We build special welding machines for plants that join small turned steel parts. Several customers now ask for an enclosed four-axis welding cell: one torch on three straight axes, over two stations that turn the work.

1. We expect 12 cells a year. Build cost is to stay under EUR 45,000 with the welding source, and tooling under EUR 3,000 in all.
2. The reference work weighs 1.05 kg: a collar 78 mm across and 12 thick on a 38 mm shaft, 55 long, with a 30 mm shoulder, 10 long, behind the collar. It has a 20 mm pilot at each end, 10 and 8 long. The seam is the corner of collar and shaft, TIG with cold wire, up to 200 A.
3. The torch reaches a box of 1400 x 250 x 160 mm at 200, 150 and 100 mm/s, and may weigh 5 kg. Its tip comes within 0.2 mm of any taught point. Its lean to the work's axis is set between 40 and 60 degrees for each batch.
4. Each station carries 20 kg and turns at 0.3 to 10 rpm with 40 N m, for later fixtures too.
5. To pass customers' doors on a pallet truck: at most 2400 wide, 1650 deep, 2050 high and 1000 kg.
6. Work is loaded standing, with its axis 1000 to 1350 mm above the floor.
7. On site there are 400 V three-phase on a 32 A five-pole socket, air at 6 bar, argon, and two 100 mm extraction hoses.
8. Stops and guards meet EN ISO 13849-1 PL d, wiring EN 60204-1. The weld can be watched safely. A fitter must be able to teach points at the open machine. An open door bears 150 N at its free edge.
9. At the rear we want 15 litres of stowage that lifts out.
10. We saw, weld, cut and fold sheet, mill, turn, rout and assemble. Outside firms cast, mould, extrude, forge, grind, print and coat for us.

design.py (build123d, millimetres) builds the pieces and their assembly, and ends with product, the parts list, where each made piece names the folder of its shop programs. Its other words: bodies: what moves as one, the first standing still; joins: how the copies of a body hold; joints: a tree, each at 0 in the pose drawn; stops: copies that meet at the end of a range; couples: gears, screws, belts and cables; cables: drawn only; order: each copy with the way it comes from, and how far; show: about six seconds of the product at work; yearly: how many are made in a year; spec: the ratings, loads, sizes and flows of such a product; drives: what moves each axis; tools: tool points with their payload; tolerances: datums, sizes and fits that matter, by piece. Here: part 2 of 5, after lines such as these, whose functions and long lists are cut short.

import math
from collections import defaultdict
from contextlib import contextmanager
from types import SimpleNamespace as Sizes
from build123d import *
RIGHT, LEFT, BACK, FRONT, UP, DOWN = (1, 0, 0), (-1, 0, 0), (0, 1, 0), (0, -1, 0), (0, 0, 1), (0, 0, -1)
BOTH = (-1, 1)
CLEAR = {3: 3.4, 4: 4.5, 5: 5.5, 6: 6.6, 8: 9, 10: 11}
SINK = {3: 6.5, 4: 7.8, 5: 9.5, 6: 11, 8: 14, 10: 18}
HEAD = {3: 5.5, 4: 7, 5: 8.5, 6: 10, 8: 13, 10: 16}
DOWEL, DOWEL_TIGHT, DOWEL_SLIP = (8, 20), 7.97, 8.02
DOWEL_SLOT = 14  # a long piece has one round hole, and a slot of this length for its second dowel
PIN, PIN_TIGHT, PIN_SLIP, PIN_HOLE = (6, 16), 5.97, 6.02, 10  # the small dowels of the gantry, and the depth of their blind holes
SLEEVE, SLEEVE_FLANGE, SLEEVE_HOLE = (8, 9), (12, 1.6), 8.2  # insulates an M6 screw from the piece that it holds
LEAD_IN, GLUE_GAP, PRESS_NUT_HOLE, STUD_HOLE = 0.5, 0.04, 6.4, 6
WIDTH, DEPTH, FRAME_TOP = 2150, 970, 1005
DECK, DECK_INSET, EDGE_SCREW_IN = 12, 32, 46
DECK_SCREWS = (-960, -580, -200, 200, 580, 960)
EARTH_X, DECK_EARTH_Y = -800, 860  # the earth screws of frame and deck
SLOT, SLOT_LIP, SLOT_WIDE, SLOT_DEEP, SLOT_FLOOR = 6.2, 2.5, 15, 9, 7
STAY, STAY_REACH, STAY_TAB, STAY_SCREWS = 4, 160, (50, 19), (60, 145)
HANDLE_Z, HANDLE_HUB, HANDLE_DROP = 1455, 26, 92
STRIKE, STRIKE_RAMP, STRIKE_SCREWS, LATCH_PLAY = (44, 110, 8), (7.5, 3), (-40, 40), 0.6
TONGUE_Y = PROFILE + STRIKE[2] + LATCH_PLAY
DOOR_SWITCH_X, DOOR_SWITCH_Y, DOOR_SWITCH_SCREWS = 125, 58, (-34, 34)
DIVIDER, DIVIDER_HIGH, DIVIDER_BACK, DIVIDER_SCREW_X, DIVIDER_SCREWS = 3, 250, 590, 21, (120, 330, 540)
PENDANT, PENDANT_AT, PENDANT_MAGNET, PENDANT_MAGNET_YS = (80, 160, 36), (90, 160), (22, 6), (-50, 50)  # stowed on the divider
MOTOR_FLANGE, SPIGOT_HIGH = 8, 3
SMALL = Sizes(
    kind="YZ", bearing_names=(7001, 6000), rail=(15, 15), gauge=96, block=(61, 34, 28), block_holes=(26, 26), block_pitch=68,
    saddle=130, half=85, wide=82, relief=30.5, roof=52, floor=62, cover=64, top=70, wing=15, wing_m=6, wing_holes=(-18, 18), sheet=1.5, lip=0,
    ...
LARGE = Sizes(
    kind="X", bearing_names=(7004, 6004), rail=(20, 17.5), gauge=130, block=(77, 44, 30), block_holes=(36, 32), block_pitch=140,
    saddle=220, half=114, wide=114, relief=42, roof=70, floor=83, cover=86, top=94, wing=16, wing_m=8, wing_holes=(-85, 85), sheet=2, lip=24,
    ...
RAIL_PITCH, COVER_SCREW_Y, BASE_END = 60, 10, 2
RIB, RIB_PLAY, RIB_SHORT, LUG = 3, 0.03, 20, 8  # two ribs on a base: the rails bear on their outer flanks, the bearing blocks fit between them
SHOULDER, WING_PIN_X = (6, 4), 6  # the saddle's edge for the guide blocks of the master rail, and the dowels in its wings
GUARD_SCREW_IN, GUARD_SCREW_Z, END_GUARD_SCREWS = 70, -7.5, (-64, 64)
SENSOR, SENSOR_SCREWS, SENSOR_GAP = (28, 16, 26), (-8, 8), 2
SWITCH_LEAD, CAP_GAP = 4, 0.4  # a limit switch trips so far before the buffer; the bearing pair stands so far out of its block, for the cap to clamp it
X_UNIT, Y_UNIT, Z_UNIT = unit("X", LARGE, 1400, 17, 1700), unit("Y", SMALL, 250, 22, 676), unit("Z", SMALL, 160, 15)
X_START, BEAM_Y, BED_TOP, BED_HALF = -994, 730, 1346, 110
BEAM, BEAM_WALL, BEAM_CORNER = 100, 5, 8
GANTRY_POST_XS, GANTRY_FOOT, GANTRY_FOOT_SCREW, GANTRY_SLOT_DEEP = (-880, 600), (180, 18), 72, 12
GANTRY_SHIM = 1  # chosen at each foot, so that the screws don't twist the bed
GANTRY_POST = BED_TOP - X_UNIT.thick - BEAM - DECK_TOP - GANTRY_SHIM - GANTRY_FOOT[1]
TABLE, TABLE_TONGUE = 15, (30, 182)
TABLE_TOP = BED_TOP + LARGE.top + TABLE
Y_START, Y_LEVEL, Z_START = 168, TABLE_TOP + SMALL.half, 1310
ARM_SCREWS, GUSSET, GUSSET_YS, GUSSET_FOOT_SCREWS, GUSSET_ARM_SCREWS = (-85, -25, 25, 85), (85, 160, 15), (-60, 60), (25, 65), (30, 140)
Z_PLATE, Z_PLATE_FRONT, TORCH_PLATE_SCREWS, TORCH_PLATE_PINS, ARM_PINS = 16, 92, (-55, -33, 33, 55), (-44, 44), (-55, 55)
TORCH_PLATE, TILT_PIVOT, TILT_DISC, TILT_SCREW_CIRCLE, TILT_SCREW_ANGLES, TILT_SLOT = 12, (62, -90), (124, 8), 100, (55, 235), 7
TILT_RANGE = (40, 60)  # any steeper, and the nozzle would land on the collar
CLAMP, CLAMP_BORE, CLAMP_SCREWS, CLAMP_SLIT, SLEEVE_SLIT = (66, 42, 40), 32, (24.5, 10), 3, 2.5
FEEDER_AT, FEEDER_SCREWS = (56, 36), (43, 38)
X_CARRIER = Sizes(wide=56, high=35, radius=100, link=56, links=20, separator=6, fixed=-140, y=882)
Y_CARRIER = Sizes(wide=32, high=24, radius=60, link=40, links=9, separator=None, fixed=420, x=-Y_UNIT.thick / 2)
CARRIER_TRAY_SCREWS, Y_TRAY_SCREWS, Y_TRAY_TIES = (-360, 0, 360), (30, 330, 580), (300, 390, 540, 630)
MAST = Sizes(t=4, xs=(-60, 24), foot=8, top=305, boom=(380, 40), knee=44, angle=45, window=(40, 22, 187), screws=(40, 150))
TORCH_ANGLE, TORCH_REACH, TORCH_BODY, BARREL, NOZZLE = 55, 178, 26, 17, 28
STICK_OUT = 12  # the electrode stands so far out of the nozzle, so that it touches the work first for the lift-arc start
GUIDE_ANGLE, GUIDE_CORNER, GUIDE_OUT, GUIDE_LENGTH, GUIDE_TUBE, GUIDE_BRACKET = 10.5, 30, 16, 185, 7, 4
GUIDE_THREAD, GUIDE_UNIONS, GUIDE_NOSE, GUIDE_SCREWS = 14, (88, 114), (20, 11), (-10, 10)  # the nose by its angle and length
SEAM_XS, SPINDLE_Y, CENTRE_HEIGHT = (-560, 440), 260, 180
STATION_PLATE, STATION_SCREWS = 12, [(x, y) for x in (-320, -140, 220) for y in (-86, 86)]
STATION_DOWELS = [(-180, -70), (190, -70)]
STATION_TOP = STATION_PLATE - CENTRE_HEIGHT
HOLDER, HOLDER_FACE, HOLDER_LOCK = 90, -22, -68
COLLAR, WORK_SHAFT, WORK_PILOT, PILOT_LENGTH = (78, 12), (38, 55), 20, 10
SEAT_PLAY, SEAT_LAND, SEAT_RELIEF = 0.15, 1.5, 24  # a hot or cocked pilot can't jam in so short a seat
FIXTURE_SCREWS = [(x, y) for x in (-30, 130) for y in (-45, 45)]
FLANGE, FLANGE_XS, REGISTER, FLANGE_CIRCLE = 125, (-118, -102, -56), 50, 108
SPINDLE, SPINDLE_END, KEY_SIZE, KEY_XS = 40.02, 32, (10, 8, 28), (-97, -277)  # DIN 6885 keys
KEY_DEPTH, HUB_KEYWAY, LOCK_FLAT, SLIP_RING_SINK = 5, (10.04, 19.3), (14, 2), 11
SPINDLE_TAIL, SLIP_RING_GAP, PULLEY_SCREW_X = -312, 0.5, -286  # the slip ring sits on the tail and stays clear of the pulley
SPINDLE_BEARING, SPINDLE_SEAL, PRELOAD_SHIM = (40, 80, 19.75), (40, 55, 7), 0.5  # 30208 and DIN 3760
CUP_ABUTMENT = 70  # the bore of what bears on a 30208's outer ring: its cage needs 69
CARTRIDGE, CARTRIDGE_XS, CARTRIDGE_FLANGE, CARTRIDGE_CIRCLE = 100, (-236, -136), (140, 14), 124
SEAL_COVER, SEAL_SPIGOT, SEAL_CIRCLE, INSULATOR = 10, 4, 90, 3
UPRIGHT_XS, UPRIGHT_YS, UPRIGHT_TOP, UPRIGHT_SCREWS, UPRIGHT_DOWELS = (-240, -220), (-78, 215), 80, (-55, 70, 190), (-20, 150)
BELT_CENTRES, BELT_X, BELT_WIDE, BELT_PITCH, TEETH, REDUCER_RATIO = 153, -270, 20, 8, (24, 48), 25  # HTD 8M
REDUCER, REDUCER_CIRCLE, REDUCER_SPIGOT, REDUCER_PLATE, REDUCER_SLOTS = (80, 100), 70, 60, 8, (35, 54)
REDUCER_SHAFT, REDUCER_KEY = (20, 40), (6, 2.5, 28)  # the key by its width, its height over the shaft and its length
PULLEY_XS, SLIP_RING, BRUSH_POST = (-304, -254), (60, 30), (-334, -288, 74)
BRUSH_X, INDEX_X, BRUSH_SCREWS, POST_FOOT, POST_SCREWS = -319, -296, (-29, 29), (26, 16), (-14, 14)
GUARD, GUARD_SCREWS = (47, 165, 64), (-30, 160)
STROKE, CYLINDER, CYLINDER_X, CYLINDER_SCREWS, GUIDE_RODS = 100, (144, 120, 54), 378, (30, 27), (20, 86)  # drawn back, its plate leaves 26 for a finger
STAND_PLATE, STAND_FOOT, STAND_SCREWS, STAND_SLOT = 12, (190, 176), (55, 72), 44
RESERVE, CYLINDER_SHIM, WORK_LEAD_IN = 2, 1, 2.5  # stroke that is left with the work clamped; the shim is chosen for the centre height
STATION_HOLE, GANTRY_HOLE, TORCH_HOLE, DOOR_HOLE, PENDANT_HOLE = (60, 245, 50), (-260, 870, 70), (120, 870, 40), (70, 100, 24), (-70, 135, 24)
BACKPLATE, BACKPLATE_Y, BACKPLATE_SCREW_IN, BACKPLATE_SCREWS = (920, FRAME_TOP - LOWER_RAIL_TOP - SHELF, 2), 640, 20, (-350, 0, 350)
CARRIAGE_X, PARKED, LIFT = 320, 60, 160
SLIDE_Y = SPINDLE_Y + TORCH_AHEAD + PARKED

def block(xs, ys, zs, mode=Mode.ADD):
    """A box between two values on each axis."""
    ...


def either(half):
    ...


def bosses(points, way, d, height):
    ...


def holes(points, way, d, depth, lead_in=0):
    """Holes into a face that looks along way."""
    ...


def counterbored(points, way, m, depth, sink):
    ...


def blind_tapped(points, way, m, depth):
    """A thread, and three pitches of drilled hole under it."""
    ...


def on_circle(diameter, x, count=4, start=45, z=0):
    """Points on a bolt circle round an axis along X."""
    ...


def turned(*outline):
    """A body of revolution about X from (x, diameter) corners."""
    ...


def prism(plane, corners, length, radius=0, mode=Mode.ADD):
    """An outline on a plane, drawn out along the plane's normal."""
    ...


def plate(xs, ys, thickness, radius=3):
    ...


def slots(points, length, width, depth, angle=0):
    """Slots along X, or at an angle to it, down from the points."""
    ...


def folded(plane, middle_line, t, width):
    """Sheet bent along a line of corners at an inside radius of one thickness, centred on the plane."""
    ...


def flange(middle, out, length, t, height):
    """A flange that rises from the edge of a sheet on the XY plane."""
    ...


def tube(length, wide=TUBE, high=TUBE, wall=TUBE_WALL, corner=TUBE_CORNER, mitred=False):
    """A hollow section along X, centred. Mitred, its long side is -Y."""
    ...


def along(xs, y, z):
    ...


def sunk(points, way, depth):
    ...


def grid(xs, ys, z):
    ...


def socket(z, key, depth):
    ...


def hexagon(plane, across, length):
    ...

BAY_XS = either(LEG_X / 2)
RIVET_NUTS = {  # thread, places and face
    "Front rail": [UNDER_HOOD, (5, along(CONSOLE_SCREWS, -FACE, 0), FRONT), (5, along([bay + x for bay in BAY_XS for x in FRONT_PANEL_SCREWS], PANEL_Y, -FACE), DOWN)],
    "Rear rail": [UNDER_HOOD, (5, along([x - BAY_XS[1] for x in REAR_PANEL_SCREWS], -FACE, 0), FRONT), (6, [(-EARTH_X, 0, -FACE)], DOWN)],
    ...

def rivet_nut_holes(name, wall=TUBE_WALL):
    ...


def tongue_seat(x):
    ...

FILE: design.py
def make_handle_rose():
    """The fixed part of a quarter-turn handle, along X from the stile's face inward."""
    with BuildPart() as rose:
        turned((-4, 8.1), (-4, HANDLE_HUB), (0, HANDLE_HUB), (0, 10), (TONGUE_Y - 0.1, 10), (TONGUE_Y - 0.1, 8.1))
    return rose.part


def make_handle_lever():
    back = TONGUE_Y
    with BuildPart() as lever:
        turned((-32, 0), (-32, 16), (-29, 21), (-4.1, HANDLE_HUB - 2), (-4.1, 8), (back, 8), (back, 0))
        with BuildSketch(Plane.XY.offset(-4)):
            with Locations((-25, 0)):
                RectangleRounded(12, 16, 4)
        with BuildSketch(Plane.XY.offset(-HANDLE_DROP)):
            with Locations((-55, 0)):
                RectangleRounded(8, 13, 3)
        loft()
        tongue_seat(back)
    return lever.part


def make_latch_tongue():
    with BuildPart() as tongue:
        with BuildSketch():
            with Locations((8.5, 0)):
                SlotCenterToCenter(17, 16)
            Rectangle(5.8, 5.8, mode=Mode.SUBTRACT)
        extrude(amount=3)
    return tongue.part


def strike_section():
    half, thick, (run, rise) = STRIKE[0] / 2, STRIKE[2], STRIKE_RAMP
    return [(-half, 0), (half, 0), (half, thick - rise), (half - run, thick), (run - half, thick), (-half, thick - rise)]


def make_strike_plate():
    """Both doors shut against its front; their tongues ride up its ramps and draw them in."""
    with BuildPart() as strike:
        prism(Plane.XZ.offset(-STRIKE[1] / 2), strike_section(), STRIKE[1])
        holes(grid([0], STRIKE_SCREWS, STRIKE[2]), UP, CLEAR[5] + 0.5, STRIKE[2])
    return strike.part


def make_stay_magnet():
    """Lies behind the lips of a slot along X, with its pole flush with the profile's face at z = 0."""
    side = [(3, 0), (3, -SLOT_LIP), (7, -SLOT_LIP), (7, -5.3), (4.5, -7.5)]
    with BuildPart() as magnet:
        prism(Plane.YZ.offset(-STAY_TAB[0] / 2), side + [(-y, z) for y, z in reversed(side)], STAY_TAB[0])
    return magnet.part


def make_pendant():
    """Stands on its magnets: handwheel, mode key and stop button on its face, the enabling switch in its side."""
    wide, high, deep = PENDANT
    with BuildPart() as pendant:
        plate(either(wide / 2), either(high / 2), deep, 12)
        bosses([(0, -35, deep)], UP, 58, 14)
        bosses([(-19, 45, deep)], UP, 28, 20)
        bosses([(19, 45, deep)], UP, 20, 10)
        block((wide / 2, wide / 2 + 6), (0, 45), (10, deep - 10))
        bosses([(0, -high / 2, deep / 2)], FRONT, 14, 14)
        holes(grid([0], PENDANT_MAGNET_YS, 0), DOWN, 4, 8)
    return pendant.part


def make_pendant_magnet():
    with BuildPart() as magnet:
        bosses([(0, 0, 0)], DOWN, *PENDANT_MAGNET)
        bosses([(0, 0, 0)], UP, 4, 6)
    return magnet.part


def make_slot_nut():
    """Its shoulders lie at z = 0, under the lips of a slot along X."""
    with BuildPart() as nut:
        prism(Plane.YZ.offset(-8), [(-7, 0), (-7, -2.8), (-4.5, -5), (4.5, -5), (7, -2.8), (7, 0), (3, 0), (3, 1.5), (-3, 1.5), (-3, 0)], 16)
        holes([(0, 0, 1.5)], UP, 5, 6.5)
    return nut.part


def make_door_switch():
    with BuildPart() as switch:
        plate(either(44), either(12.5), 50)
        counterbored(along(DOOR_SWITCH_SCREWS, 0, 50), UP, 5, 50, 39)
    return switch.part


def make_door_magnet():
    with BuildPart() as magnet:
        plate(either(44), either(12.5), 13)
        counterbored(along(DOOR_SWITCH_SCREWS, 0, 13), UP, 5, 13, 5.5)
    return magnet.part


def make_divider():
    """The spatter wall between the stations, low enough for the raised torch to pass."""
    front, t, corner = DECK_INSET + 2, DIVIDER, 15
    with BuildPart() as sheet:
        prism(Plane.XY, [(front, 2 * t), (DIVIDER_BACK, 2 * t), (DIVIDER_BACK, DIVIDER_HIGH - corner), (DIVIDER_BACK - corner, DIVIDER_HIGH),
                         (front + corner, DIVIDER_HIGH), (front, DIVIDER_HIGH - corner)], t)
        flange(((front + DIVIDER_BACK) / 2, 2 * t, 0), FRONT, DIVIDER_BACK - front, t, 36)
        holes(along(DIVIDER_SCREWS, 0, DIVIDER_SCREW_X + t / 2), FRONT, CLEAR[6], t)
    return sheet.part


# ---------------------------------------------------------------- linear units


def rail_points(u, z):
    return grid(u.rail_holes, either(u.size.gauge / 2), z)


def block_points(a, z):
    """The screws of all four guide blocks, from the saddle's middle."""
    xs = [i * a.block_pitch / 2 + j * a.block_holes[0] / 2 for i in BOTH for j in BOTH]
    return grid(xs, [i * a.gauge / 2 + j * a.block_holes[1] / 2 for i in BOTH for j in BOTH], z)


def wing_points(a, z):
    return grid(a.wing_holes, either(a.wide - a.wing / 2), z)


def wing_pins(a, z):
    return [(s * WING_PIN_X, s * (a.wide - a.wing / 2), z) for s in BOTH]


def housing_points(a, z, x=0):
    """From the nut's tail, which is flush with the saddle's end."""
    return grid((x + 8, x + a.nut[1] - a.nut_flange[2] - 8), either(a.housing_y), z)


def sensor_points(u, z):
    return along([x + k for x in u.sensors for k in SENSOR_SCREWS], u.sensor_y, z)


def base_holes(u):
    a = u.size
    holes(rail_points(u, 0), UP, a.rail_screw[0], u.thick)
    holes(grid((a.idle / 2, u.fixed + a.fixed / 2), either(a.end_y), 0), UP, a.fixed_screw[0], u.thick)
    holes(grid([u.plate + a.motor_plate[0] / 2], either(a.motor_plate[1] - 9), 0), UP, a.plate_screw[0], u.thick)
    holes(sensor_points(u, 0), UP, 3, u.thick)


def base_plate(u, half):
    """Seats, ribs and the lugs that locate the motor plate are cut in one set-up."""
    a = u.size
    prism(Plane.XY.offset(-u.thick), [(-BASE_END, -half), (u.length, -half), (u.length, half), (-BASE_END, half)], u.thick, 3)
    lug = a.motor_plate[1] + RIB_PLAY
    for s in BOTH:
        block((-BASE_END, u.plate - RIB_SHORT), (s * (a.end_half + RIB_PLAY), s * (a.gauge - a.rail[0]) / 2), (0, RIB))
        block((u.plate, u.face), (s * lug, s * (lug + LUG)), (0, RIB))
    base_holes(u)


def side_guard_points(u, y):
    return along((GUARD_SCREW_IN, u.face - GUARD_SCREW_IN), y, GUARD_SCREW_Z)


def end_guard_points(x):
    return grid([x], END_GUARD_SCREWS, GUARD_SCREW_Z)


def guard_holes(u, sides):
    blind_tapped(end_guard_points(-BASE_END), LEFT, 4, 10)
    for s in sides:
        blind_tapped(side_guard_points(u, s * u.size.half), (0, s, 0), 4, 10)


def make_side_guard(u):
    """Closes a side of a unit against spatter, from its base up to the cover's level. Its Y is the unit's Z."""
    a = u.size
    with BuildPart() as strip:
        plate((-BASE_END - a.sheet, u.face), (2 * GUARD_SCREW_Z, a.cover + a.sheet), a.sheet, 2)
        holes([(x, z, a.sheet) for x, _, z in side_guard_points(u, 0)], UP, CLEAR[4], a.sheet)
    return strip.part


def make_end_guard():
    """Closes the end that looks at the arc, over the idle bearing."""
    a = SMALL
    with BuildPart() as end:
        plate(either(a.half - 0.5), (2 * GUARD_SCREW_Z, a.cover + a.sheet), a.sheet, 2)
        holes([(y, z, a.sheet) for _, y, z in end_guard_points(0)], UP, CLEAR[4], a.sheet)
    return end.part


def rail_outline(a, play=0):
    wide, high = a.rail[0] / 2 + play, a.rail[1] + play
    side = [(wide, -play), (wide, 4), (wide - 2, 6), (wide - 2, a.rail[1] - 7), (wide, a.rail[1] - 5), (wide, high)]
    return side + [(-y, z) for y, z in reversed(side)]


def make_rail(u):
    m, _, sink = u.size.rail_screw
    with BuildPart() as rail:
        prism(Plane.YZ.offset(u.rail[0]), rail_outline(u.size), u.rail[1] - u.rail[0])
        counterbored(along(u.rail_holes, 0, u.size.rail[1]), UP, m, u.size.rail[1], sink)
    return rail.part


def guide_block_holes(a):
    return grid(either(a.block_holes[0] / 2), either(a.block_holes[1] / 2), a.block[2])


def make_guide_block(a):
    length, wide, high = a.block
    with BuildPart() as carriage:
        block(either(length / 2 - 11), either(wide / 2), (4.5, high))
        block(either(length / 2), either(wide / 2 - 0.5), (4.5, high - 1))  # end caps with wipers
        prism(Plane.YZ.offset(-length / 2), rail_outline(a, 0.05), length, mode=Mode.SUBTRACT)
        holes(guide_block_holes(a), UP, a.block_screw[0], a.block_screw[0] + 1.5)
    return carriage.part


def screw_thread(u):
    return u.cap, u.cap + u.size.locknut[1] + 2


def make_ball_screw(u):
    a = u.size
    idle, seat, shoulder = a.idle_bearing[0], a.bearing[0], u.cap - 2 * a.bearing[2]
    thread_end, tip, (groove, _, wide) = screw_thread(u)[1], u.coupling + a.coupling[2], a.circlip
    with BuildPart() as screw:
        turned((0.2, 0), (0.2, idle), (3 - wide, idle), (3 - wide, groove), (3, groove), (3, idle), (3 + a.idle_bearing[2], idle),
               (3 + a.idle_bearing[2], a.screw), (shoulder, a.screw), (shoulder, seat), (thread_end, seat), (thread_end, a.journal), (tip, a.journal), (tip, 0))
    return screw.part


def make_ball_nut(a):
    (body, length), (across, flats, thick) = a.nut, a.nut_flange
    with BuildPart() as nut:
        turned((0, a.screw + 0.1), (0, body - 0.02), (length - thick, body - 0.02), (length - thick, across), (length, across), (length, a.screw + 0.1))
        block((0, length), either(across), either(flats / 2), Mode.INTERSECT)
        holes(on_circle(a.nut_circle, length) + on_circle(a.nut_circle, length, 2, 0), RIGHT, CLEAR[a.nut_screw[0]], thick)
    return nut.part


def make_nut_housing(a):
    length = a.nut[1] - a.nut_flange[2]
    with BuildPart() as housing:
        block((0, length), either(a.housing / 2), (2 * a.centre - a.roof, a.roof))
        holes([(length, 0, a.centre)], RIGHT, a.nut[0] + 0.02, length, LEAD_IN)
        blind_tapped(on_circle(a.nut_circle, length, z=a.centre), RIGHT, a.nut_screw[0], 3 * a.nut_screw[0] - 2)
        blind_tapped(housing_points(a, a.roof), UP, a.housing_screw[0], 2 * a.housing_screw[0] + 4)
    return housing.part


def make_saddle(a):
    """Bridges the screw; its wings rise past the cover strip."""
    inner, datum = a.wide - a.wing, -(a.gauge + a.block[1]) / 2
    with BuildPart() as saddle:
        block(either(a.saddle / 2), either(a.wide), (a.block[2], a.top))
        block(either(a.saddle / 2), (datum - SHOULDER[0], datum), (a.block[2] - SHOULDER[1], a.block[2]))
        block(either(a.saddle / 2), either(a.relief), (a.block[2], a.roof), Mode.SUBTRACT)
        block(either(a.saddle / 2), either(inner), (a.floor, a.top), Mode.SUBTRACT)
        if a.lip:
            for s in BOTH:
                block(either(a.saddle / 2), (s * (inner - 10), s * inner), (a.cover - a.lip - 2, a.floor), Mode.SUBTRACT)
        counterbored(block_points(a, a.floor), UP, a.block_screw[0], a.floor, a.block_screw[2])
        counterbored(housing_points(a, a.floor, -a.saddle / 2), UP, a.housing_screw[0], a.floor, a.housing_screw[2])
        blind_tapped(wing_points(a, a.top), UP, a.wing_m, 2 * a.wing_m + 2)
        holes(wing_pins(a, a.top), UP, PIN_TIGHT, PIN_HOLE)
    return saddle.part


def make_fixed_block(a):
    """Holds the angular-contact pair against a shoulder."""
    m, _, sink = a.fixed_screw
    with BuildPart() as support:
        block((0, a.fixed), either(a.end_half), (0, a.roof - 2))
        holes([(a.fixed, 0, a.centre)], RIGHT, a.bearing[1], 2 * a.bearing[2] - CAP_GAP, LEAD_IN)
        holes([(a.fixed, 0, a.centre)], RIGHT, a.buffer[0], a.fixed)
        blind_tapped(on_circle(a.cap_circle, a.fixed, z=a.centre), RIGHT, a.cap_screw[0], 2 * a.cap_screw[0] + 3)
        counterbored(grid([a.fixed / 2], either(a.end_y), a.roof - 2), UP, m, a.roof, sink)
    return support.part


def make_idle_block(a):
    """Lets the far bearing float, and carries the cover."""
    m, _, sink = a.idle_screw
    with BuildPart() as support:
        block((0, a.idle), either(a.end_half), (0, a.cover))
        holes([(0, 0, a.centre)], LEFT, a.idle_bearing[1], a.idle_bearing[2] + 4, LEAD_IN)
        holes([(0, 0, a.centre)], LEFT, a.buffer[0], a.idle)
        counterbored(grid([a.idle / 2], either(a.end_y), a.cover), UP, m, a.cover, sink)
        blind_tapped(grid([a.idle / 2], either(COVER_SCREW_Y), a.cover), UP, 4, 9)
    return support.part


def make_motor_plate(a):
    (thick, half), (m, _, sink) = a.motor_plate, a.plate_screw
    with BuildPart() as mount:
        block((0, thick), either(half), (0, a.cover))
        holes([(thick, 0, a.centre)], RIGHT, a.motor.spigot + 0.02, SPIGOT_HIGH + 0.5, LEAD_IN)
        holes([(thick, 0, a.centre)], RIGHT, a.coupling[0] + 6, thick)
        holes(on_circle(a.motor.circle, thick, z=a.centre), RIGHT, a.motor.m, thick)
        counterbored(grid([thick / 2], either(half - 9), a.cover), UP, m, a.cover, sink)
        blind_tapped(grid([thick / 2], either(COVER_SCREW_Y), a.cover), UP, 4, 9)
    return mount.part


def make_bearing_cap(a):
    side, thick = a.cap
    with BuildPart() as cap:
        plate(either(side / 2), either(side / 2), thick, 4)
        holes([(0, 0, thick)], UP, a.locknut[0] + 3, thick)
        holes([(y, z, thick) for _, y, z in on_circle(a.cap_circle, 0)], UP, CLEAR[a.cap_screw[0]], thick)
    return cap.part


def make_buffer(a):
    with BuildPart() as ring:
        bosses([(0, 0, 0)], UP, a.buffer[1], a.buffer[2])
        holes([(0, 0, a.buffer[2])], UP, a.buffer[0], a.buffer[2])
    return ring.part


def cover_points(u, z):
    return grid((u.size.idle / 2, u.plate + u.size.motor_plate[0] / 2), either(COVER_SCREW_Y), z)


def make_cover(u):
    a = u.size
    half, t = a.wide - a.wing - 2 * a.sheet, a.sheet
    with BuildPart() as strip:
        if a.lip:
            y = half - t / 2
            folded(Plane.YZ.offset(u.face / 2), [(-y, -a.lip), (-y, t / 2), (y, t / 2), (y, -a.lip)], t, u.face)
        else:
            plate((0.5 - BASE_END, u.face), either(half), t)
        holes(cover_points(u, t), UP, CLEAR[4], t)
    return strip.part


def ring_split(bearing):
    return bearing[0] + 0.32 * (bearing[1] - bearing[0])


def raceway(bearing, taper, play=0):
    r, wide = ring_split(bearing) / 2 + play, bearing[2]
    return [(r + taper, 0), (r, wide)] if taper else [(r, 0), (r, wide / 2 - 1), (r - 1, wide / 2), (r, wide / 2 + 1), (r, wide)]


def make_inner_ring(bearing, taper=0):
    bore, _, wide = bearing
    with BuildPart() as ring:
        with BuildSketch(Plane.XZ):
            Polygon((bore / 2, 0), *raceway(bearing, taper), (bore / 2, wide), align=None)
        revolve(axis=Axis.Z)
    return ring.part


def make_outer_ring(bearing, taper=0):
    _, outside, wide = bearing
    with BuildPart() as ring:
        with BuildSketch(Plane.XZ) as section:
            Polygon((outside / 2, 0), (outside / 2, wide), *reversed(raceway(bearing, taper, 0.05)), align=None)
            chamfer(section.vertices().group_by(Axis.X)[-1], 0.3)
        revolve(axis=Axis.Z)
    return ring.part


def make_locknut(a):
    (across, length), bore = a.locknut, a.bearing[0]
    with BuildPart() as nut:
        turned((0, bore), (0, bore + 4.5), (1.5, bore + 4.5), (1.5, across), (length, across), (length, bore))
        for s in BOTH:
            block((a.cap[1] + 1, length), (s * (across / 2 - 1.5), s * across), either(across), Mode.SUBTRACT)
    return nut.part


def make_circlip(a):
    shaft, (groove, thick, _) = a.idle_bearing[0], a.circlip
    with BuildPart() as clip:
        turned((0, groove), (0, shaft + 3.6), (thick, shaft + 3.6), (thick, groove))
        block((0, thick), either(1), (0, shaft), Mode.SUBTRACT)
    return clip.part


def pinch_seats(xs, across, bore):
    """Where the heads of screws bear that cross a slit toward +Y in a hub."""
    return along(xs, (across + bore) / 4 - 0.5, 3)


def pinch_holes(seats, m, across):
    holes(seats, UP, CLEAR[m], 3)
    holes(sunk(seats, UP, 3), UP, m, across)
    holes(sunk(seats, DOWN, across), UP, SINK[m] - 0.5, across)


def coupling_seats(a):
    across, length, grip = a.coupling
    return pinch_seats((0.6 * grip, length - 0.6 * grip), across, a.motor.shaft[0])


def make_coupling(a):
    """Two clamping hubs with a spider between them."""
    across, length, grip = a.coupling
    with BuildPart() as coupling:
        turned((0, a.journal), (0, across), (grip, across), (grip, across - 2), (length - grip, across - 2), (length - grip, across), (length, across),
               (length, a.motor.shaft[0]), (length - grip - 1, a.motor.shaft[0]), (length - grip - 1, a.journal))
        for x in (0, length - grip):
            block((x, x + grip), (0, across), either(0.6), Mode.SUBTRACT)
        pinch_holes(coupling_seats(a), a.pinch_screw[0], across)
    return coupling.part


def plug_xs(motor):
    return motor.length - 55, motor.length - 16


def make_servo(motor):
    """The case, from its flange along X, with its power and encoder plugs toward +Y."""
    half = motor.flange / 2
    cut = round((motor.circle - HEAD[motor.m] - 1.5) / math.sqrt(2) - half)
    with BuildPart() as case:
        prism(Plane.YZ, [(-half, -half), (half, -half), (half, half), (-half, half)], MOTOR_FLANGE, 4)
        prism(Plane.YZ.offset(MOTOR_FLANGE), [(half, -cut), (half, cut), (cut, half), (-cut, half), (-half, cut), (-half, -cut), (-cut, -half), (cut, -half)],
              motor.length - MOTOR_FLANGE - 28)
        bosses([(motor.length - 28, 0, 0)], RIGHT, motor.flange - 4, 28)
        bosses([(0, 0, 0)], LEFT, motor.spigot - 0.02, SPIGOT_HIGH)
        for x in plug_xs(motor):
            block((x - 10, x + 10), (half - 6, half + 12), either(9))
        holes(on_circle(motor.circle, 0), LEFT, CLEAR[motor.m], MOTOR_FLANGE)
        holes([(-SPIGOT_HIGH, 0, 0)], LEFT, motor.shaft[0] + 0.1, 64)
    return case.part


def make_servo_shaft(motor):
    d, length = motor.shaft
    with BuildPart() as shaft:
        turned((-length, 0), (-length, d - 1), (0.5 - length, d), (60, d), (60, 0))
    return shaft.part


def make_proximity_switch():
    length, wide, high = SENSOR
    with BuildPart() as switch:
        plate(either(length / 2), either(wide / 2), high, 2)
        counterbored(along(SENSOR_SCREWS, 0, high), UP, 3, high, 7)
    return switch.part


def make_switch_shim():
    with BuildPart() as shim:
        plate(either(SENSOR[0] / 2), either(SENSOR[1] / 2), X_UNIT.shim, 2)
        holes(along(SENSOR_SCREWS, 0, X_UNIT.shim), UP, CLEAR[3], X_UNIT.shim)
    return shim.part


# ---------------------------------------------------------------- gantry

GANTRY_FOOT_SCREWS = grid(either(GANTRY_FOOT_SCREW), either(GANTRY_FOOT_SCREW), GANTRY_FOOT[1])
GANTRY_DOWELS = either(GANTRY_FOOT_SCREW)  # the left foot is located by its hole, the right one by its slot
BEAM_X = X_START + X_UNIT.length / 2
X_TRAY = Sizes(length=900, x=X_CARRIER.fixed + 420, top=TABLE_TOP - 2 * X_CARRIER.radius, t=2, screws_up=32)
Y_TRAY = Sizes(half=27, t=4, tie=19)
DECK_DOWELS = [(x + i, BEAM_Y) for x, i in zip(GANTRY_POST_XS, GANTRY_DOWELS)] + [(x + i, SPINDLE_Y + j) for x in SEAM_XS for i, j in STATION_DOWELS]
Y_BRACKET = Sizes(t=4, screws=(-10, 10), u=324, top=Y_LEVEL + SMALL.half + Y_TRAY.t + 2 * Y_CARRIER.radius)


def make_deck():
    with BuildPart() as deck:
        plate(either(WIDTH / 2 - DECK_INSET), (DECK_INSET, DEPTH - DECK_INSET), DECK, 8)
        holes(grid(DECK_SCREWS, (EDGE_SCREW_IN, DEPTH - EDGE_SCREW_IN), DECK), UP, CLEAR[6] + 1, DECK)
        holes(along([BAY_XS[0] + x for x in BACKPLATE_SCREWS], BACKPLATE_Y - BACKPLATE_SCREW_IN, DECK)[::2], UP, CLEAR[6], DECK)
        for x in GANTRY_POST_XS:
            holes([(x + i, BEAM_Y + j, DECK) for i, j, _ in GANTRY_FOOT_SCREWS], UP, 10, DECK)
        holes([(x, y, DECK) for x, y in DECK_DOWELS], UP, DOWEL_TIGHT, DECK)
        for x in SEAM_XS:
            holes([(x + i, SPINDLE_Y + j, DECK) for i, j in STATION_SCREWS], UP, 8, DECK)
            holes([(x + STATION_HOLE[0], SPINDLE_Y + STATION_HOLE[1], DECK)], UP, STATION_HOLE[2], DECK)
        for x, y, d in (GANTRY_HOLE, TORCH_HOLE, PENDANT_HOLE, DOOR_HOLE, (-DOOR_HOLE[0], *DOOR_HOLE[1:])):
            holes([(x, y, DECK)], UP, d, DECK)
        holes(along([s * DOOR_SWITCH_X + k for s in BOTH for k in DOOR_SWITCH_SCREWS], DOOR_SWITCH_Y, DECK), UP, 5, DECK)
        holes(grid([DIVIDER_SCREW_X], DIVIDER_SCREWS, DECK) + [(EARTH_X, DECK_EARTH_Y, DECK)], UP, 6, DECK)
    return deck.part


def make_grommet(hole, wall=DECK, lanes=None):
    """With lanes, a membrane closes it round each lead."""
    with BuildPart() as grommet:
        turned((-2, hole - 6), (-2, hole + 8), (0, hole + 8), (0, hole), (wall, hole), (wall, hole + 2), (wall + 2, hole - 1), (wall + 2, hole - 6))
        if lanes:
            bosses([(-2, 0, 0)], RIGHT, hole - 4, 2)
            for x, y, d in lanes.values():
                holes([(-2, y, x)], LEFT, d, 2)
    return grommet.part


def make_gantry_foot():
    """Faced on the welded gantry."""
    side, thick = GANTRY_FOOT
    with BuildPart() as foot:
        plate(either(side / 2), either(side / 2), thick, 10)
        holes(GANTRY_FOOT_SCREWS, UP, CLEAR[10], thick)
        holes([(GANTRY_DOWELS[0], 0, thick)], UP, DOWEL_SLIP, thick)
        slots([(GANTRY_DOWELS[1], 0, GANTRY_SLOT_DEEP)], DOWEL_SLOT - DOWEL_SLIP, DOWEL_SLIP, GANTRY_SLOT_DEEP)
        holes([(0, 0, thick)], UP, 40, thick)
    return foot.part


def make_gantry_shim():
    half = GANTRY_FOOT[0] / 2
    with BuildPart() as shim:
        plate(either(half), either(half), GANTRY_SHIM, 10)
        holes([(x, y, GANTRY_SHIM) for x, y, _ in GANTRY_FOOT_SCREWS] + along(GANTRY_DOWELS, 0, GANTRY_SHIM), UP, CLEAR[10], GANTRY_SHIM)
    return shim.part


def make_gantry_post():
    with BuildPart() as post:
        tube(GANTRY_POST, BEAM, BEAM, BEAM_WALL, BEAM_CORNER)
    return post.part


def make_gantry_beam():
    with BuildPart() as beam:
        tube(X_UNIT.length - 20, BEAM, BEAM, BEAM_WALL, BEAM_CORNER)
        z = X_TRAY.top + X_TRAY.screws_up - (BED_TOP - X_UNIT.thick - BEAM / 2)
        holes(along([X_TRAY.x + x - BEAM_X for x in CARRIER_TRAY_SCREWS], BEAM / 2, z), BACK, 5, BEAM_WALL)
    return beam.part


def make_x_bed():
    with BuildPart() as bed:
        base_plate(X_UNIT, BED_HALF)
    return bed.part


def table_screws(z):
    """Up into the arm and its gussets."""
    return grid([-Y_UNIT.thick / 2], ARM_SCREWS, z), grid([-Y_UNIT.thick - x for x in GUSSET_FOOT_SCREWS], GUSSET_YS, z)


def arm_pins(z):
    return grid([-Y_UNIT.thick / 2], ARM_PINS, z)


def feeder_points(z):
    return grid([FEEDER_AT[0] + x for x in either(FEEDER_SCREWS[0])], [FEEDER_AT[1] + y for y in either(FEEDER_SCREWS[1])], z)


def carrier_points(c, x, y, z):
    return grid([x], (y - c.wide / 5, y + c.wide / 5), z)


X_CARRIER_END = LARGE.saddle / 2 - 50
RIVET_NUTS["X carrier tray"] = [(4, carrier_points(X_CARRIER, X_CARRIER.fixed + 10 - X_TRAY.x, X_CARRIER.y - BEAM_Y - BEAM / 2, 0), UP)]


def make_x_table():
    x, y = LARGE.saddle / 2, LARGE.half
    with BuildPart() as table:
        with BuildSketch() as outline:
            Polygon((-x, -y), (x, -y), (x, TABLE_TONGUE[1]), (TABLE_TONGUE[0], TABLE_TONGUE[1]), (TABLE_TONGUE[0], y), (-x, y), align=None)
            fillet(outline.vertices(), 10)
        extrude(amount=TABLE)
        holes(wing_points(LARGE, TABLE), UP, CLEAR[LARGE.wing_m], TABLE)
        holes(wing_pins(LARGE, TABLE), UP, PIN_SLIP, TABLE)
        holes(arm_pins(TABLE), UP, PIN_TIGHT, TABLE)
        counterbored(table_screws(0)[0], DOWN, 8, TABLE, 8.5)
        counterbored(table_screws(0)[1], DOWN, 6, TABLE, 6.5)
        holes(feeder_points(TABLE), UP, 5, TABLE)
        holes(carrier_points(X_CARRIER, X_CARRIER_END + 10, X_CARRIER.y - BEAM_Y, TABLE), UP, 4, TABLE)
    return table.part


def gusset_points(z):
    return grid([BEAM_Y + y - Y_START for y in GUSSET_YS], [h - SMALL.half for h in GUSSET_ARM_SCREWS], z)


def make_y_arm():
    """The base of the Y unit, which stands on its edge on the table."""
    with BuildPart() as arm:
        base_plate(Y_UNIT, SMALL.half)
        counterbored(gusset_points(0), UP, 6, Y_UNIT.thick, 6.5)
        blind_tapped(along([BEAM_Y + y - Y_START for y in ARM_SCREWS], -SMALL.half, -Y_UNIT.thick / 2), FRONT, 8, 17)
        holes(along([BEAM_Y + y - Y_START for y in ARM_PINS], -SMALL.half, -Y_UNIT.thick / 2), FRONT, PIN_SLIP, PIN_HOLE)
        blind_tapped(along(Y_TRAY_SCREWS, SMALL.half, -Y_UNIT.thick / 2), BACK, 4, 10)
        blind_tapped(grid([Y_UNIT.length], [h - SMALL.half for h in MAST.screws], -Y_UNIT.thick / 2), RIGHT, 6, 14)
        guard_holes(Y_UNIT, [-1])
    return arm.part


def make_gusset():
    wide, high, thick = GUSSET
    with BuildPart() as gusset:
        prism(Plane.XY, [(0, 0), (wide, 0), (wide, 28), (26, high), (0, high)], thick)
        blind_tapped(along(GUSSET_FOOT_SCREWS, 0, thick / 2), FRONT, 6, 14)
        blind_tapped(grid([0], GUSSET_ARM_SCREWS, thick / 2), LEFT, 6, 14)
    return gusset.part


def on_z_base(points):
    """Where points of the Y saddle's wings lie on the Z base."""
    return [(Y_LEVEL - Z_START + y, -x, z) for x, y, z in points]


def make_z_base():
    with BuildPart() as base:
        base_plate(Z_UNIT, SMALL.half)
        counterbored(on_z_base(wing_points(SMALL, 0)), UP, SMALL.wing_m, Z_UNIT.thick, 6.5)
        holes(on_z_base(wing_pins(SMALL, 0)), UP, PIN_SLIP, Z_UNIT.thick)
        guard_holes(Z_UNIT, BOTH)
        holes(grid([Y_BRACKET.u], Y_BRACKET.screws, 0), UP, 4, Z_UNIT.thick)
    return base.part


def make_z_plate():
    with BuildPart() as carriage:
        plate(either(SMALL.saddle / 2), (-SMALL.half, Z_PLATE_FRONT), Z_PLATE)
        counterbored(wing_points(SMALL, Z_PLATE), UP, SMALL.wing_m, Z_PLATE, 7.5)
        holes(wing_pins(SMALL, Z_PLATE), UP, PIN_SLIP, Z_PLATE)
        blind_tapped(along(TORCH_PLATE_SCREWS, Z_PLATE_FRONT, Z_PLATE / 2), BACK, 6, 17)
        holes(along(TORCH_PLATE_PINS, Z_PLATE_FRONT, Z_PLATE / 2), BACK, PIN_TIGHT, PIN_HOLE)
    return carriage.part

def tilt_points(z):
    return [(x, y, z) for a in TILT_SCREW_ANGLES for _, x, y in on_circle(TILT_SCREW_CIRCLE, 0, 1, a + TORCH_ANGLE - 90)]


def torch_plate_points(z, heights=TORCH_PLATE_SCREWS):
    return grid([-TILT_PIVOT[0]], [y - TILT_PIVOT[1] for y in heights], z)


def make_torch_plate():
    """Seen from the front, with the origin at the tilt pivot."""
    left, top, r = -TILT_PIVOT[0] - Z_PLATE / 2 - 2, SMALL.saddle / 2 - TILT_PIVOT[1], TILT_DISC[0] / 2
    with BuildPart() as mount:
        prism(Plane.XY, [(left, -r / 2), (left + r / 2, -r), (r, -r), (r, r), (left + 30, top), (left, top)], TORCH_PLATE, 8)
        counterbored(torch_plate_points(TORCH_PLATE), UP, 6, TORCH_PLATE, 6.5)
        holes(torch_plate_points(TORCH_PLATE, TORCH_PLATE_PINS), UP, PIN_SLIP, TORCH_PLATE)
        holes(tilt_points(TORCH_PLATE), UP, 6, TORCH_PLATE)
        holes([(0, 0, TORCH_PLATE)], UP, DOWEL_TIGHT, TORCH_PLATE)
    return mount.part


def clamp_points(side, z):
    return grid([side * CLAMP_SCREWS[0]], either(CLAMP_SCREWS[1]), z)


def make_tilt_disc():
    """The torch runs along its Y; two screws in curved slots lock the angle."""
    (across, thick), play = TILT_DISC, math.degrees((TILT_SLOT - 6) / TILT_SCREW_CIRCLE)
    start, end = TORCH_ANGLE - TILT_RANGE[1] + play, TORCH_ANGLE - TILT_RANGE[0] - play
    with BuildPart() as disc:
        with BuildSketch():
            Circle(across / 2)
            for a in TILT_SCREW_ANGLES:
                SlotArc(Edge.make_circle(TILT_SCREW_CIRCLE / 2, start_angle=a + start, end_angle=a + end), TILT_SLOT, mode=Mode.SUBTRACT)
        extrude(amount=thick)
        holes([(0, 0, thick)], UP, DOWEL_SLIP, thick)
        holes(clamp_points(1, thick), UP, 5, thick)
    return disc.part


def make_torch_clamp():
    """Stands on the disc with its bore along Y, slit toward -X."""
    length, high, wide = CLAMP
    with BuildPart() as clamp:
        block(either(length / 2), either(wide / 2), (0, high))
        holes([(0, wide / 2, high / 2)], BACK, CLAMP_BORE, wide, LEAD_IN)
        block((-length / 2, 0), either(wide / 2), ((high - CLAMP_SLIT) / 2, (high + CLAMP_SLIT) / 2), Mode.SUBTRACT)
        counterbored(clamp_points(1, high), UP, 5, high, 9)
        counterbored(clamp_points(-1, high), UP, 5, high / 2, 9)
        holes(clamp_points(-1, 0), DOWN, 5, high / 2)
        blind_tapped([(length / 2, 0, high / 2 + z) for z in GUIDE_SCREWS], RIGHT, 4, 9)
    return clamp.part


def make_torch_sleeve():
    """Insulates the torch; slit, so that the clamp closes it."""
    half = CLAMP[2] / 2
    with BuildPart() as sleeve:
        turned((-half, TORCH_BODY), (-half, CLAMP_BORE - 1), (LEAD_IN - half, CLAMP_BORE - 0.02), (half, CLAMP_BORE - 0.02), (half, CLAMP_BORE + 6),
               (half + 3, CLAMP_BORE + 6), (half + 3, TORCH_BODY))
        block((-half, half + 3), either(SLEEVE_SLIT / 2), (0, CLAMP_BORE), Mode.SUBTRACT)
    return sleeve.part


def make_torch():
    """Along X, with the electrode's tip toward -X."""
    tip, mouth = -TORCH_REACH, STICK_OUT - TORCH_REACH
    with BuildPart() as torch:
        turned((tip, 0), (tip + 4, 2.4), (mouth + 6, 2.4), (mouth + 6, 13), (mouth, 13), (mouth, 17), (mouth + 14, NOZZLE - 3), (mouth + 40, NOZZLE - 2.5), (mouth + 45, BARREL),
               (-40, BARREL), (-40, TORCH_BODY - 3), (-38, TORCH_BODY), (70, TORCH_BODY), (76, 18), (96, 18), (96, 0))
        hexagon(Plane.YZ.offset(-54), 21, 10)
    return torch.part


def guide_seat():
    """Where the wire guide passes through its bracket, in the clamp's frame; Z looks back along the guide."""
    a = math.radians(GUIDE_ANGLE)
    out = Vector(math.cos(a), -math.sin(a), 0)
    return Plane(origin=Vector((CLAMP[0] + GUIDE_BRACKET) / 2, GUIDE_CORNER, 0) + out * GUIDE_OUT, x_dir=out, z_dir=(math.sin(a), math.cos(a), 0))


def make_guide_bracket():
    x, seat, half = (CLAMP[0] + GUIDE_BRACKET) / 2, guide_seat(), GUIDE_BRACKET / 2
    with BuildPart() as bracket:
        folded(Plane.XY, [(x, -10), (x, GUIDE_CORNER), tuple(seat.origin + seat.x_dir * 14)[:2]], GUIDE_BRACKET, 34)
        holes([(x + half, 0, z) for z in GUIDE_SCREWS], RIGHT, CLEAR[4], GUIDE_BRACKET)
        holes([seat.origin + seat.z_dir * half], seat.z_dir, 10.5, GUIDE_BRACKET)
    return bracket.part


def make_wire_guide():
    """A bulkhead fitting with a barrel, two unions, a tube and a bent nose, along -Z from the bracket's underside."""
    bend = math.radians(GUIDE_NOSE[0])
    with BuildPart() as guide:
        hexagon(Plane.XY.offset(-14), 14, 14)
        bosses([(0, 0, 0)], UP, 10, GUIDE_THREAD)
        bosses([(0, 0, 0)], DOWN, 10, GUIDE_UNIONS[1])
        for down in GUIDE_UNIONS:
            hexagon(Plane.XY.offset(-down - 18), 14, 18)
        bosses([(0, 0, 0)], DOWN, GUIDE_TUBE, GUIDE_LENGTH)
        bosses([(0, 0, 2 - GUIDE_LENGTH)], (-math.sin(bend), 0, -math.cos(bend)), 3.5, GUIDE_NOSE[1])
    return guide.part


def make_wire_feeder():
    """Feed unit with its one-kilogram spool on top."""
    x, y = FEEDER_SCREWS
    with BuildPart() as feeder:
        plate(either(x + 8), either(y + 16), 4, 4)
        prism(Plane.XY.offset(4), [(-33, -y - 16), (33, -y - 16), (33, y + 16), (-33, y + 16)], 140, 6)
        block((-33, -25), either(14), (144, 214))
        bosses([(-25, 0, 200)], RIGHT, 86, 48)
        bosses([(-25, 0, 200), (20, 0, 200)], RIGHT, 100, 3)
        bosses([(33, 0, 128)], RIGHT, 14, 5)
        holes(grid(either(x), either(y), 4), UP, CLEAR[5], 4)
    return feeder.part


def make_x_carrier_tray():
    """Hangs on the beam's back, with the origin on that face at the tray's floor."""
    t, reach = X_TRAY.t, X_CARRIER.y + X_CARRIER.wide / 2 + 5 - BEAM_Y - BEAM / 2
    with BuildPart() as trough:
        folded(Plane.YZ, [(t / 2, X_TRAY.screws_up + 14), (t / 2, -t / 2), (reach, -t / 2), (reach, 22)], t, X_TRAY.length)
        holes(along(CARRIER_TRAY_SCREWS, t, X_TRAY.screws_up), BACK, CLEAR[5], t)
        rivet_nut_holes("X carrier tray", t)
    return trough.part


def make_y_carrier_tray():
    """Lies on the arm's upper edge, along X: it roofs the Y unit, and the cables are tied down to it."""
    y, roof, end = Y_TRAY.half, Y_CARRIER.x + 1 - SMALL.cover, Y_UNIT.length - 2
    with BuildPart() as strip:
        prism(Plane.XY, [(-BASE_END, roof), (Y_UNIT.face, roof), (Y_UNIT.face, -y), (end, -y), (end, y), (-BASE_END, y)], Y_TRAY.t, 4)
        holes(along(Y_TRAY_SCREWS, 0, Y_TRAY.t), UP, CLEAR[4], Y_TRAY.t)
        holes(grid(Y_TRAY_TIES, either(Y_TRAY.tie), Y_TRAY.t), UP, CLEAR[5], Y_TRAY.t)
        holes(grid([Y_CARRIER.fixed - 10 - Y_START], either(Y_CARRIER.wide / 5), Y_TRAY.t), UP, 4, Y_TRAY.t)
    return strip.part


def on_boom(reach, off=0):
    """The boom's middle line in (x, z), so far from its knee and so far behind it."""
    a = math.radians(MAST.angle)
    return MAST.knee + reach * math.cos(a) + off * math.sin(a), MAST.t / 2 + reach * math.sin(a) - off * math.cos(a)


def make_cable_mast():
    """Stands on the arm's rear end. The motor cables are tied to it up to its window, the torch lead out to the tip of its boom."""
    t, (reach, deep), (wide, high, level) = MAST.t, MAST.boom, MAST.window
    with BuildPart() as mast:
        plate(MAST.xs, (MAST.foot, MAST.top), t, 5)
        folded(Plane.XZ.offset(deep / 2 - MAST.top), [(0, t / 2), (MAST.knee, t / 2), on_boom(reach)], t, deep)
        with BuildSketch() as window, Locations((Y_CARRIER.x, level)):
            RectangleRounded(wide, high, 4)
        extrude(window.sketch, t, mode=Mode.SUBTRACT)
        holes(grid([Y_CARRIER.x], MAST.screws, t), UP, CLEAR[6], t)
    return mast.part


def make_y_carrier_bracket():
    """From the back of the Z base, with the origin at its screws."""
    t, top, reach = Y_BRACKET.t, Y_BRACKET.top - Z_START - Y_BRACKET.u, SMALL.top - Y_CARRIER.x
    with BuildPart() as bracket:
        folded(Plane.XZ, [(-t / 2, -7), (-t / 2, top - t / 2), (-reach - Y_CARRIER.wide / 2, top - t / 2)], t, 40)
        holes(grid([-t], Y_BRACKET.screws, 0), LEFT, CLEAR[4], t)
        holes(along([k - reach for k in either(Y_CARRIER.wide / 5)], 0, top), UP, 4, t)
    return bracket.part


def make_carrier_end(c):
    """An end of a cable carrier, along X from its mouth."""
    with BuildPart() as end:
        with BuildSketch(Plane.XZ) as cheek:
            with Locations((c.link / 2, c.high / 2)):
                RectangleRounded(c.link, c.high, c.high / 5)
        for s in BOTH:
            extrude(Pos(0, s * (c.wide / 2 - 1.5), 0) * cheek.sketch, 1.5, both=True)
        block((4, c.link - 8), either(c.wide / 2 - 1), (0, 2))
        block((c.link / 2, c.link - 8), either(c.wide / 2 - 1), (c.high - 2, c.high))
        if c.separator:
            block((c.link / 2, c.link - 8), (c.separator, c.separator + 1.5), (2, c.high - 2))
        holes(carrier_points(c, 10, 0, 2), UP, CLEAR[4], 2)
    return end.part


X_CARRIER_NOW = CARRIAGE_X + X_CARRIER_END - X_CARRIER.fixed
Y_CARRIER_NOW = Y_CARRIER.fixed - SLIDE_Y - 10


# ---------------------------------------------------------------- stations

UPRIGHT_X, UPRIGHT_Y = sum(UPRIGHT_XS) / 2, sum(UPRIGHT_YS) / 2
BEARING_XS = (CARTRIDGE_XS[0] + SEAL_SPIGOT + PRELOAD_SHIM, CARTRIDGE_XS[1] - SEAL_SPIGOT - SPINDLE_BEARING[2])
CARTRIDGE_SEAT = UPRIGHT_XS[1] + INSULATOR
POST_TOP = -SLIP_RING[0] / 2 - SENSOR_GAP - SENSOR[2]
POST_POINTS = grid([BRUSH_POST[0] - POST_FOOT[0] / 2], POST_SCREWS, STATION_TOP + POST_FOOT[1])
STAND_POINTS = grid([CYLINDER_X + x for x in either(STAND_SCREWS[0])], either(STAND_SCREWS[1]), STATION_TOP)
REDUCER_POINTS = [(BELT_CENTRES + y, z) for y in either(REDUCER_SLOTS[0]) for z in either(REDUCER_SLOTS[1])]
KEY_TOP = REDUCER_SHAFT[0] / 2 + REDUCER_KEY[1]
UNDERSIDE_SCREWS = {8: grid([UPRIGHT_X], UPRIGHT_SCREWS, 0), 5: [(x, y, 0) for x, y in FIXTURE_SCREWS]}


def make_station_plate():
    """Its underside is z = 0."""
    left, right, half = BRUSH_POST[0] - POST_FOOT[0] - 4, CYLINDER_X + 110, 100
    lobe = (UPRIGHT_X - 35, UPRIGHT_X + 35, UPRIGHT_YS[1] + 5)
    with BuildPart() as base:
        prism(Plane.XY, [(left, -half), (right, -half), (right, half), (lobe[1], half), (lobe[1], lobe[2]), (lobe[0], lobe[2]), (lobe[0], half), (left, half)],
              STATION_PLATE, 10)
        holes([(x, y, STATION_PLATE) for x, y in STATION_SCREWS], UP, CLEAR[8], STATION_PLATE)
        for m, points in UNDERSIDE_SCREWS.items():
            counterbored(points, DOWN, m, STATION_PLATE, m + 0.5)
        holes(grid([UPRIGHT_X], UPRIGHT_DOWELS, STATION_PLATE), UP, DOWEL_TIGHT, STATION_PLATE)
        holes([(*STATION_DOWELS[0], STATION_PLATE)], UP, DOWEL_SLIP, STATION_PLATE)
        slots([(*STATION_DOWELS[1], STATION_PLATE)], DOWEL_SLOT - DOWEL_SLIP, DOWEL_SLIP, STATION_PLATE)
        for m, points in ((8, STAND_POINTS), (6, POST_POINTS)):
            holes([(x, y, STATION_PLATE) for x, y, _ in points], UP, m, STATION_PLATE)
    return base.part


def make_upright():
    """Carries spindle and reducer."""
    thick, (front, back) = UPRIGHT_XS[1] - UPRIGHT_XS[0], UPRIGHT_YS
    with BuildPart() as upright:
        with BuildSketch(Plane.YZ.offset(UPRIGHT_XS[0])) as outline:
            Polygon((front, STATION_TOP), (back, STATION_TOP), (back, UPRIGHT_TOP), (front, UPRIGHT_TOP), align=None)
            fillet(outline.vertices().group_by(Axis.Y)[-1], 16)
            with Locations((BELT_CENTRES, 0)):
                SlotCenterToCenter(8, REDUCER[0] + 4, mode=Mode.SUBTRACT)
        extrude(amount=thick)
        holes([(UPRIGHT_XS[1], 0, 0)], RIGHT, CARTRIDGE + 2 * INSULATOR + 0.05, thick, LEAD_IN)
        holes(on_circle(CARTRIDGE_CIRCLE, UPRIGHT_XS[1]) + [(UPRIGHT_XS[1], y, z) for y, z in REDUCER_POINTS], RIGHT, 6, thick)
        blind_tapped(grid([UPRIGHT_X], UPRIGHT_SCREWS, STATION_TOP), DOWN, 8, 16)
        holes(grid([UPRIGHT_X], UPRIGHT_DOWELS, STATION_TOP), DOWN, DOWEL_SLIP, 12)
        blind_tapped(grid([UPRIGHT_X], GUARD_SCREWS, UPRIGHT_TOP), UP, 5, 9)
    return upright.part


def make_insulating_bush():
    """Keeps the welding current out of the frame and the drive."""
    back, seat, bore = UPRIGHT_XS[0] + 2, CARTRIDGE + 2 * INSULATOR, CARTRIDGE + 0.05
    with BuildPart() as bush:
        turned((back, bore), (back, seat - 1), (back + LEAD_IN, seat), (UPRIGHT_XS[1], seat), (UPRIGHT_XS[1], CARTRIDGE_FLANGE[0]),
               (CARTRIDGE_SEAT, CARTRIDGE_FLANGE[0]), (CARTRIDGE_SEAT, bore))
        holes(on_circle(CARTRIDGE_CIRCLE, CARTRIDGE_SEAT), RIGHT, CLEAR[6], INSULATOR)
    return bush.part


def make_cartridge():
    """One bore through takes both tapered rollers."""
    (back, front), bore, (across, thick) = CARTRIDGE_XS, SPINDLE_BEARING[1], CARTRIDGE_FLANGE
    with BuildPart() as housing:
        turned((back, bore + 1), (back, CARTRIDGE - 1), (back + LEAD_IN, CARTRIDGE), (CARTRIDGE_SEAT, CARTRIDGE), (CARTRIDGE_SEAT, across),
               (CARTRIDGE_SEAT + thick, across), (CARTRIDGE_SEAT + thick, CARTRIDGE + 4), (front - 1, CARTRIDGE + 4), (front, CARTRIDGE + 2),
               (front, bore + 1), (front - LEAD_IN, bore), (back + LEAD_IN, bore))
        holes(on_circle(CARTRIDGE_CIRCLE, CARTRIDGE_SEAT + thick), RIGHT, SLEEVE_HOLE, thick)
        blind_tapped(on_circle(SEAL_CIRCLE, front, start=0), RIGHT, 5, 12)
        blind_tapped(on_circle(SEAL_CIRCLE, back, start=0), LEFT, 5, 12)
    return housing.part


def make_seal_cover():
    """Its spigot bears on the outer ring, at the rear through a shim that is chosen for the preload; the origin is on the cartridge's end."""
    spigot, (shaft, seal, wide) = SPINDLE_BEARING[1] - 0.04, SPINDLE_SEAL
    with BuildPart() as cover:
        turned((-SEAL_SPIGOT, CUP_ABUTMENT), (-SEAL_SPIGOT, spigot - 1), (LEAD_IN - SEAL_SPIGOT, spigot), (0, spigot), (0, CARTRIDGE - 0.5), (SEAL_COVER - LEAD_IN, CARTRIDGE - 0.5),
               (SEAL_COVER, CARTRIDGE - 1.5), (SEAL_COVER, seal + 1), (SEAL_COVER - LEAD_IN, seal), (SEAL_COVER - wide, seal), (SEAL_COVER - wide, shaft + 6),
               (0, shaft + 6), (0, CUP_ABUTMENT))
        holes(on_circle(SEAL_CIRCLE, SEAL_COVER, start=0), RIGHT, CLEAR[5], SEAL_COVER)
    return cover.part


def make_lip_seal():
    bore, outside, wide = SPINDLE_SEAL[0], SPINDLE_SEAL[1] + 0.2, SPINDLE_SEAL[2]  # its rubber skin is oversize
    with BuildPart() as seal:
        turned((0, outside), (wide, outside), (wide, bore + 2), (3, bore), (1.5, bore + 3), (wide - 2, bore + 5), (wide - 2, outside - 4), (0, outside - 4))
    return seal.part


def make_spindle():
    rear, nose, end = SPINDLE_TAIL, FLANGE_XS[2] - 1, SPINDLE_END - 0.02
    low, high = BEARING_XS[0] + SPINDLE_BEARING[2], BEARING_XS[1]
    with BuildPart() as shaft:
        turned((rear, 0), (rear, end - 2), (rear + 1, end), (PULLEY_XS[1], end), (PULLEY_XS[1], SPINDLE - 2), (PULLEY_XS[1] + 1, SPINDLE), (low, SPINDLE), (low, 49),
               (high, 49), (high, SPINDLE), (FLANGE_XS[0] - 1, SPINDLE), (FLANGE_XS[0], SPINDLE - 2), (FLANGE_XS[0], end), (nose - 1, end), (nose, end - 2), (nose, 0))
        slots(along(KEY_XS, 0, SPINDLE_END / 2), KEY_SIZE[2] - KEY_SIZE[0], KEY_SIZE[0], KEY_DEPTH)
        blind_tapped([(rear, 0, 0)], LEFT, 10, 20)
        blind_tapped([(nose, 0, 0)], RIGHT, 10, 20)
    return shaft.part


def make_key():
    wide, high, length = KEY_SIZE
    with BuildPart() as key:
        with BuildSketch():
            SlotOverall(length, wide)
        extrude(amount=high)
    return key.part


def hub_keyway(xs):
    block(xs, (0, HUB_KEYWAY[1]), either(HUB_KEYWAY[0] / 2), Mode.SUBTRACT)


def make_spindle_flange():
    """Takes the holder on its register, or a ring fixture on four M8; it also keeps spatter off the seal."""
    (back, face, front), register = FLANGE_XS, REGISTER - 0.03
    with BuildPart() as hub:
        turned((back, SPINDLE_END + 1), (back, FLANGE - 2), (back + 1, FLANGE), (face - 1, FLANGE), (face, FLANGE - 2), (face, register), (front - 1, register),
               (front, register - 2), (front, SPINDLE_END), (back + LEAD_IN, SPINDLE_END))
        hub_keyway((back, front))
        holes(on_circle(FLANGE_CIRCLE, face), RIGHT, 8, face - back)
        block([HOLDER_LOCK + x for x in either(LOCK_FLAT[0] / 2)], (-REGISTER, LOCK_FLAT[1] - REGISTER / 2), either(REGISTER / 2), Mode.SUBTRACT)
    return hub.part


def make_end_washer():
    with BuildPart() as washer:
        turned((0, CLEAR[10]), (0, 44), (4.5, 44), (5, 43), (5, CLEAR[10]))
    return washer.part


def make_holder():
    back, seat, floor, land = FLANGE_XS[1], WORK_PILOT + SEAT_PLAY, FLANGE_XS[2] + 18, HOLDER_FACE - WORK_LEAD_IN - SEAT_LAND
    with BuildPart() as holder:
        turned((back, REGISTER + 2), (back, HOLDER - 2), (back + 1, HOLDER), (HOLDER_FACE - 12, HOLDER), (HOLDER_FACE - 10, HOLDER - 4), (HOLDER_FACE, 44),
               (HOLDER_FACE, seat + 2 * WORK_LEAD_IN), (HOLDER_FACE - WORK_LEAD_IN, seat), (land, seat), (land - 2, SEAT_RELIEF), (floor, SEAT_RELIEF),
               (floor, REGISTER), (back + 1, REGISTER))
        holes([(HOLDER_LOCK, -HOLDER / 2, 0)], FRONT, 10, (HOLDER - REGISTER) / 2 + 2)
        holes([(HOLDER_LOCK, -HOLDER / 2, 0)], FRONT, 22, 7)
    return holder.part


def make_set_screw(m, length):
    with BuildPart() as screw:
        bosses([(0, 0, 0)], DOWN, m, length)
        socket(0, m / 2, m / 2)
    return screw.part


def make_workpiece():
    """A collar on a short shaft; the seam is the corner between them."""
    (collar, thick), (shaft, length) = COLLAR, WORK_SHAFT
    with BuildPart() as work:
        turned((HOLDER_FACE - PILOT_LENGTH, 0), (HOLDER_FACE - PILOT_LENGTH, WORK_PILOT), (HOLDER_FACE, WORK_PILOT), (HOLDER_FACE, 30), (-thick, 30), (-thick, collar), (0, collar),
               (0, shaft), (length, shaft), (length, WORK_PILOT), (length + 8, WORK_PILOT), (length + 8, 0))
    return work.part


def pulley_across(teeth):
    return teeth * BELT_PITCH / math.pi - 1.37


def pulley_rim(teeth):
    """The toothed rim about X."""
    with BuildSketch(Plane.YZ.offset(BELT_X - 12)) as rim:
        Circle(pulley_across(teeth) / 2)
        with PolarLocations(pulley_across(teeth) / 2 - 0.8, teeth):
            Circle(2.6, mode=Mode.SUBTRACT)
    extrude(rim.sketch, 24)


def make_spindle_pulley():
    with BuildPart() as pulley:
        pulley_rim(TEETH[1])
        bosses([(PULLEY_XS[0], 0, 0)], RIGHT, SLIP_RING[0], PULLEY_XS[1] - PULLEY_XS[0])
        holes([(PULLEY_XS[0], 0, 0)], LEFT, SPINDLE_END, PULLEY_XS[1] - PULLEY_XS[0])
        hub_keyway(PULLEY_XS)
        holes([(PULLEY_SCREW_X, SLIP_RING[0] / 2, 0)], BACK, 6, SLIP_RING[0] / 2)
        block([INDEX_X + x for x in either(SENSOR[1] / 2)], either(SLIP_RING[0] / 2), (-SLIP_RING[0], 6 - SLIP_RING[0] / 2), Mode.SUBTRACT)  # the index flat
    return pulley.part


def make_drive_pulley():
    """With flanges and a keyway; a set screw bears on the key."""
    with BuildPart() as pulley:
        pulley_rim(TEETH[0])
        bosses([(BELT_X - 13.5, 0, 0), (BELT_X + 12, 0, 0)], RIGHT, pulley_across(TEETH[0]) + 10, 1.5)
        holes([(BELT_X - 13.5, 0, 0)], LEFT, REDUCER_SHAFT[0], 27)
        block((BELT_X - 13.5, BELT_X + 13.5), either(REDUCER_KEY[0] / 2 + 0.02), (0, KEY_TOP + 0.3), Mode.SUBTRACT)
        holes([(BELT_X, 0, 32)], UP, 6, 24)
    return pulley.part


def make_belt():
    with BuildPart() as belt:
        for grow, mode in ((2.6, Mode.ADD), (0, Mode.SUBTRACT)):
            small, large = (pulley_across(teeth) / 2 + grow for teeth in TEETH)
            lean = math.asin((large - small) / BELT_CENTRES)
            a, b = (large * math.sin(lean), large * math.cos(lean)), (BELT_CENTRES + small * math.sin(lean), small * math.cos(lean))
            with BuildSketch(Plane.YZ.offset(BELT_X)):
                with BuildLine():
                    Line(a, b)
                    ThreePointArc(b, (BELT_CENTRES + small, 0), (b[0], -b[1]))
                    Line((b[0], -b[1]), (a[0], -a[1]))
                    ThreePointArc((a[0], -a[1]), (-large, 0), a)
                make_face()
            extrude(amount=BELT_WIDE / 2, both=True, mode=mode)
    return belt.part
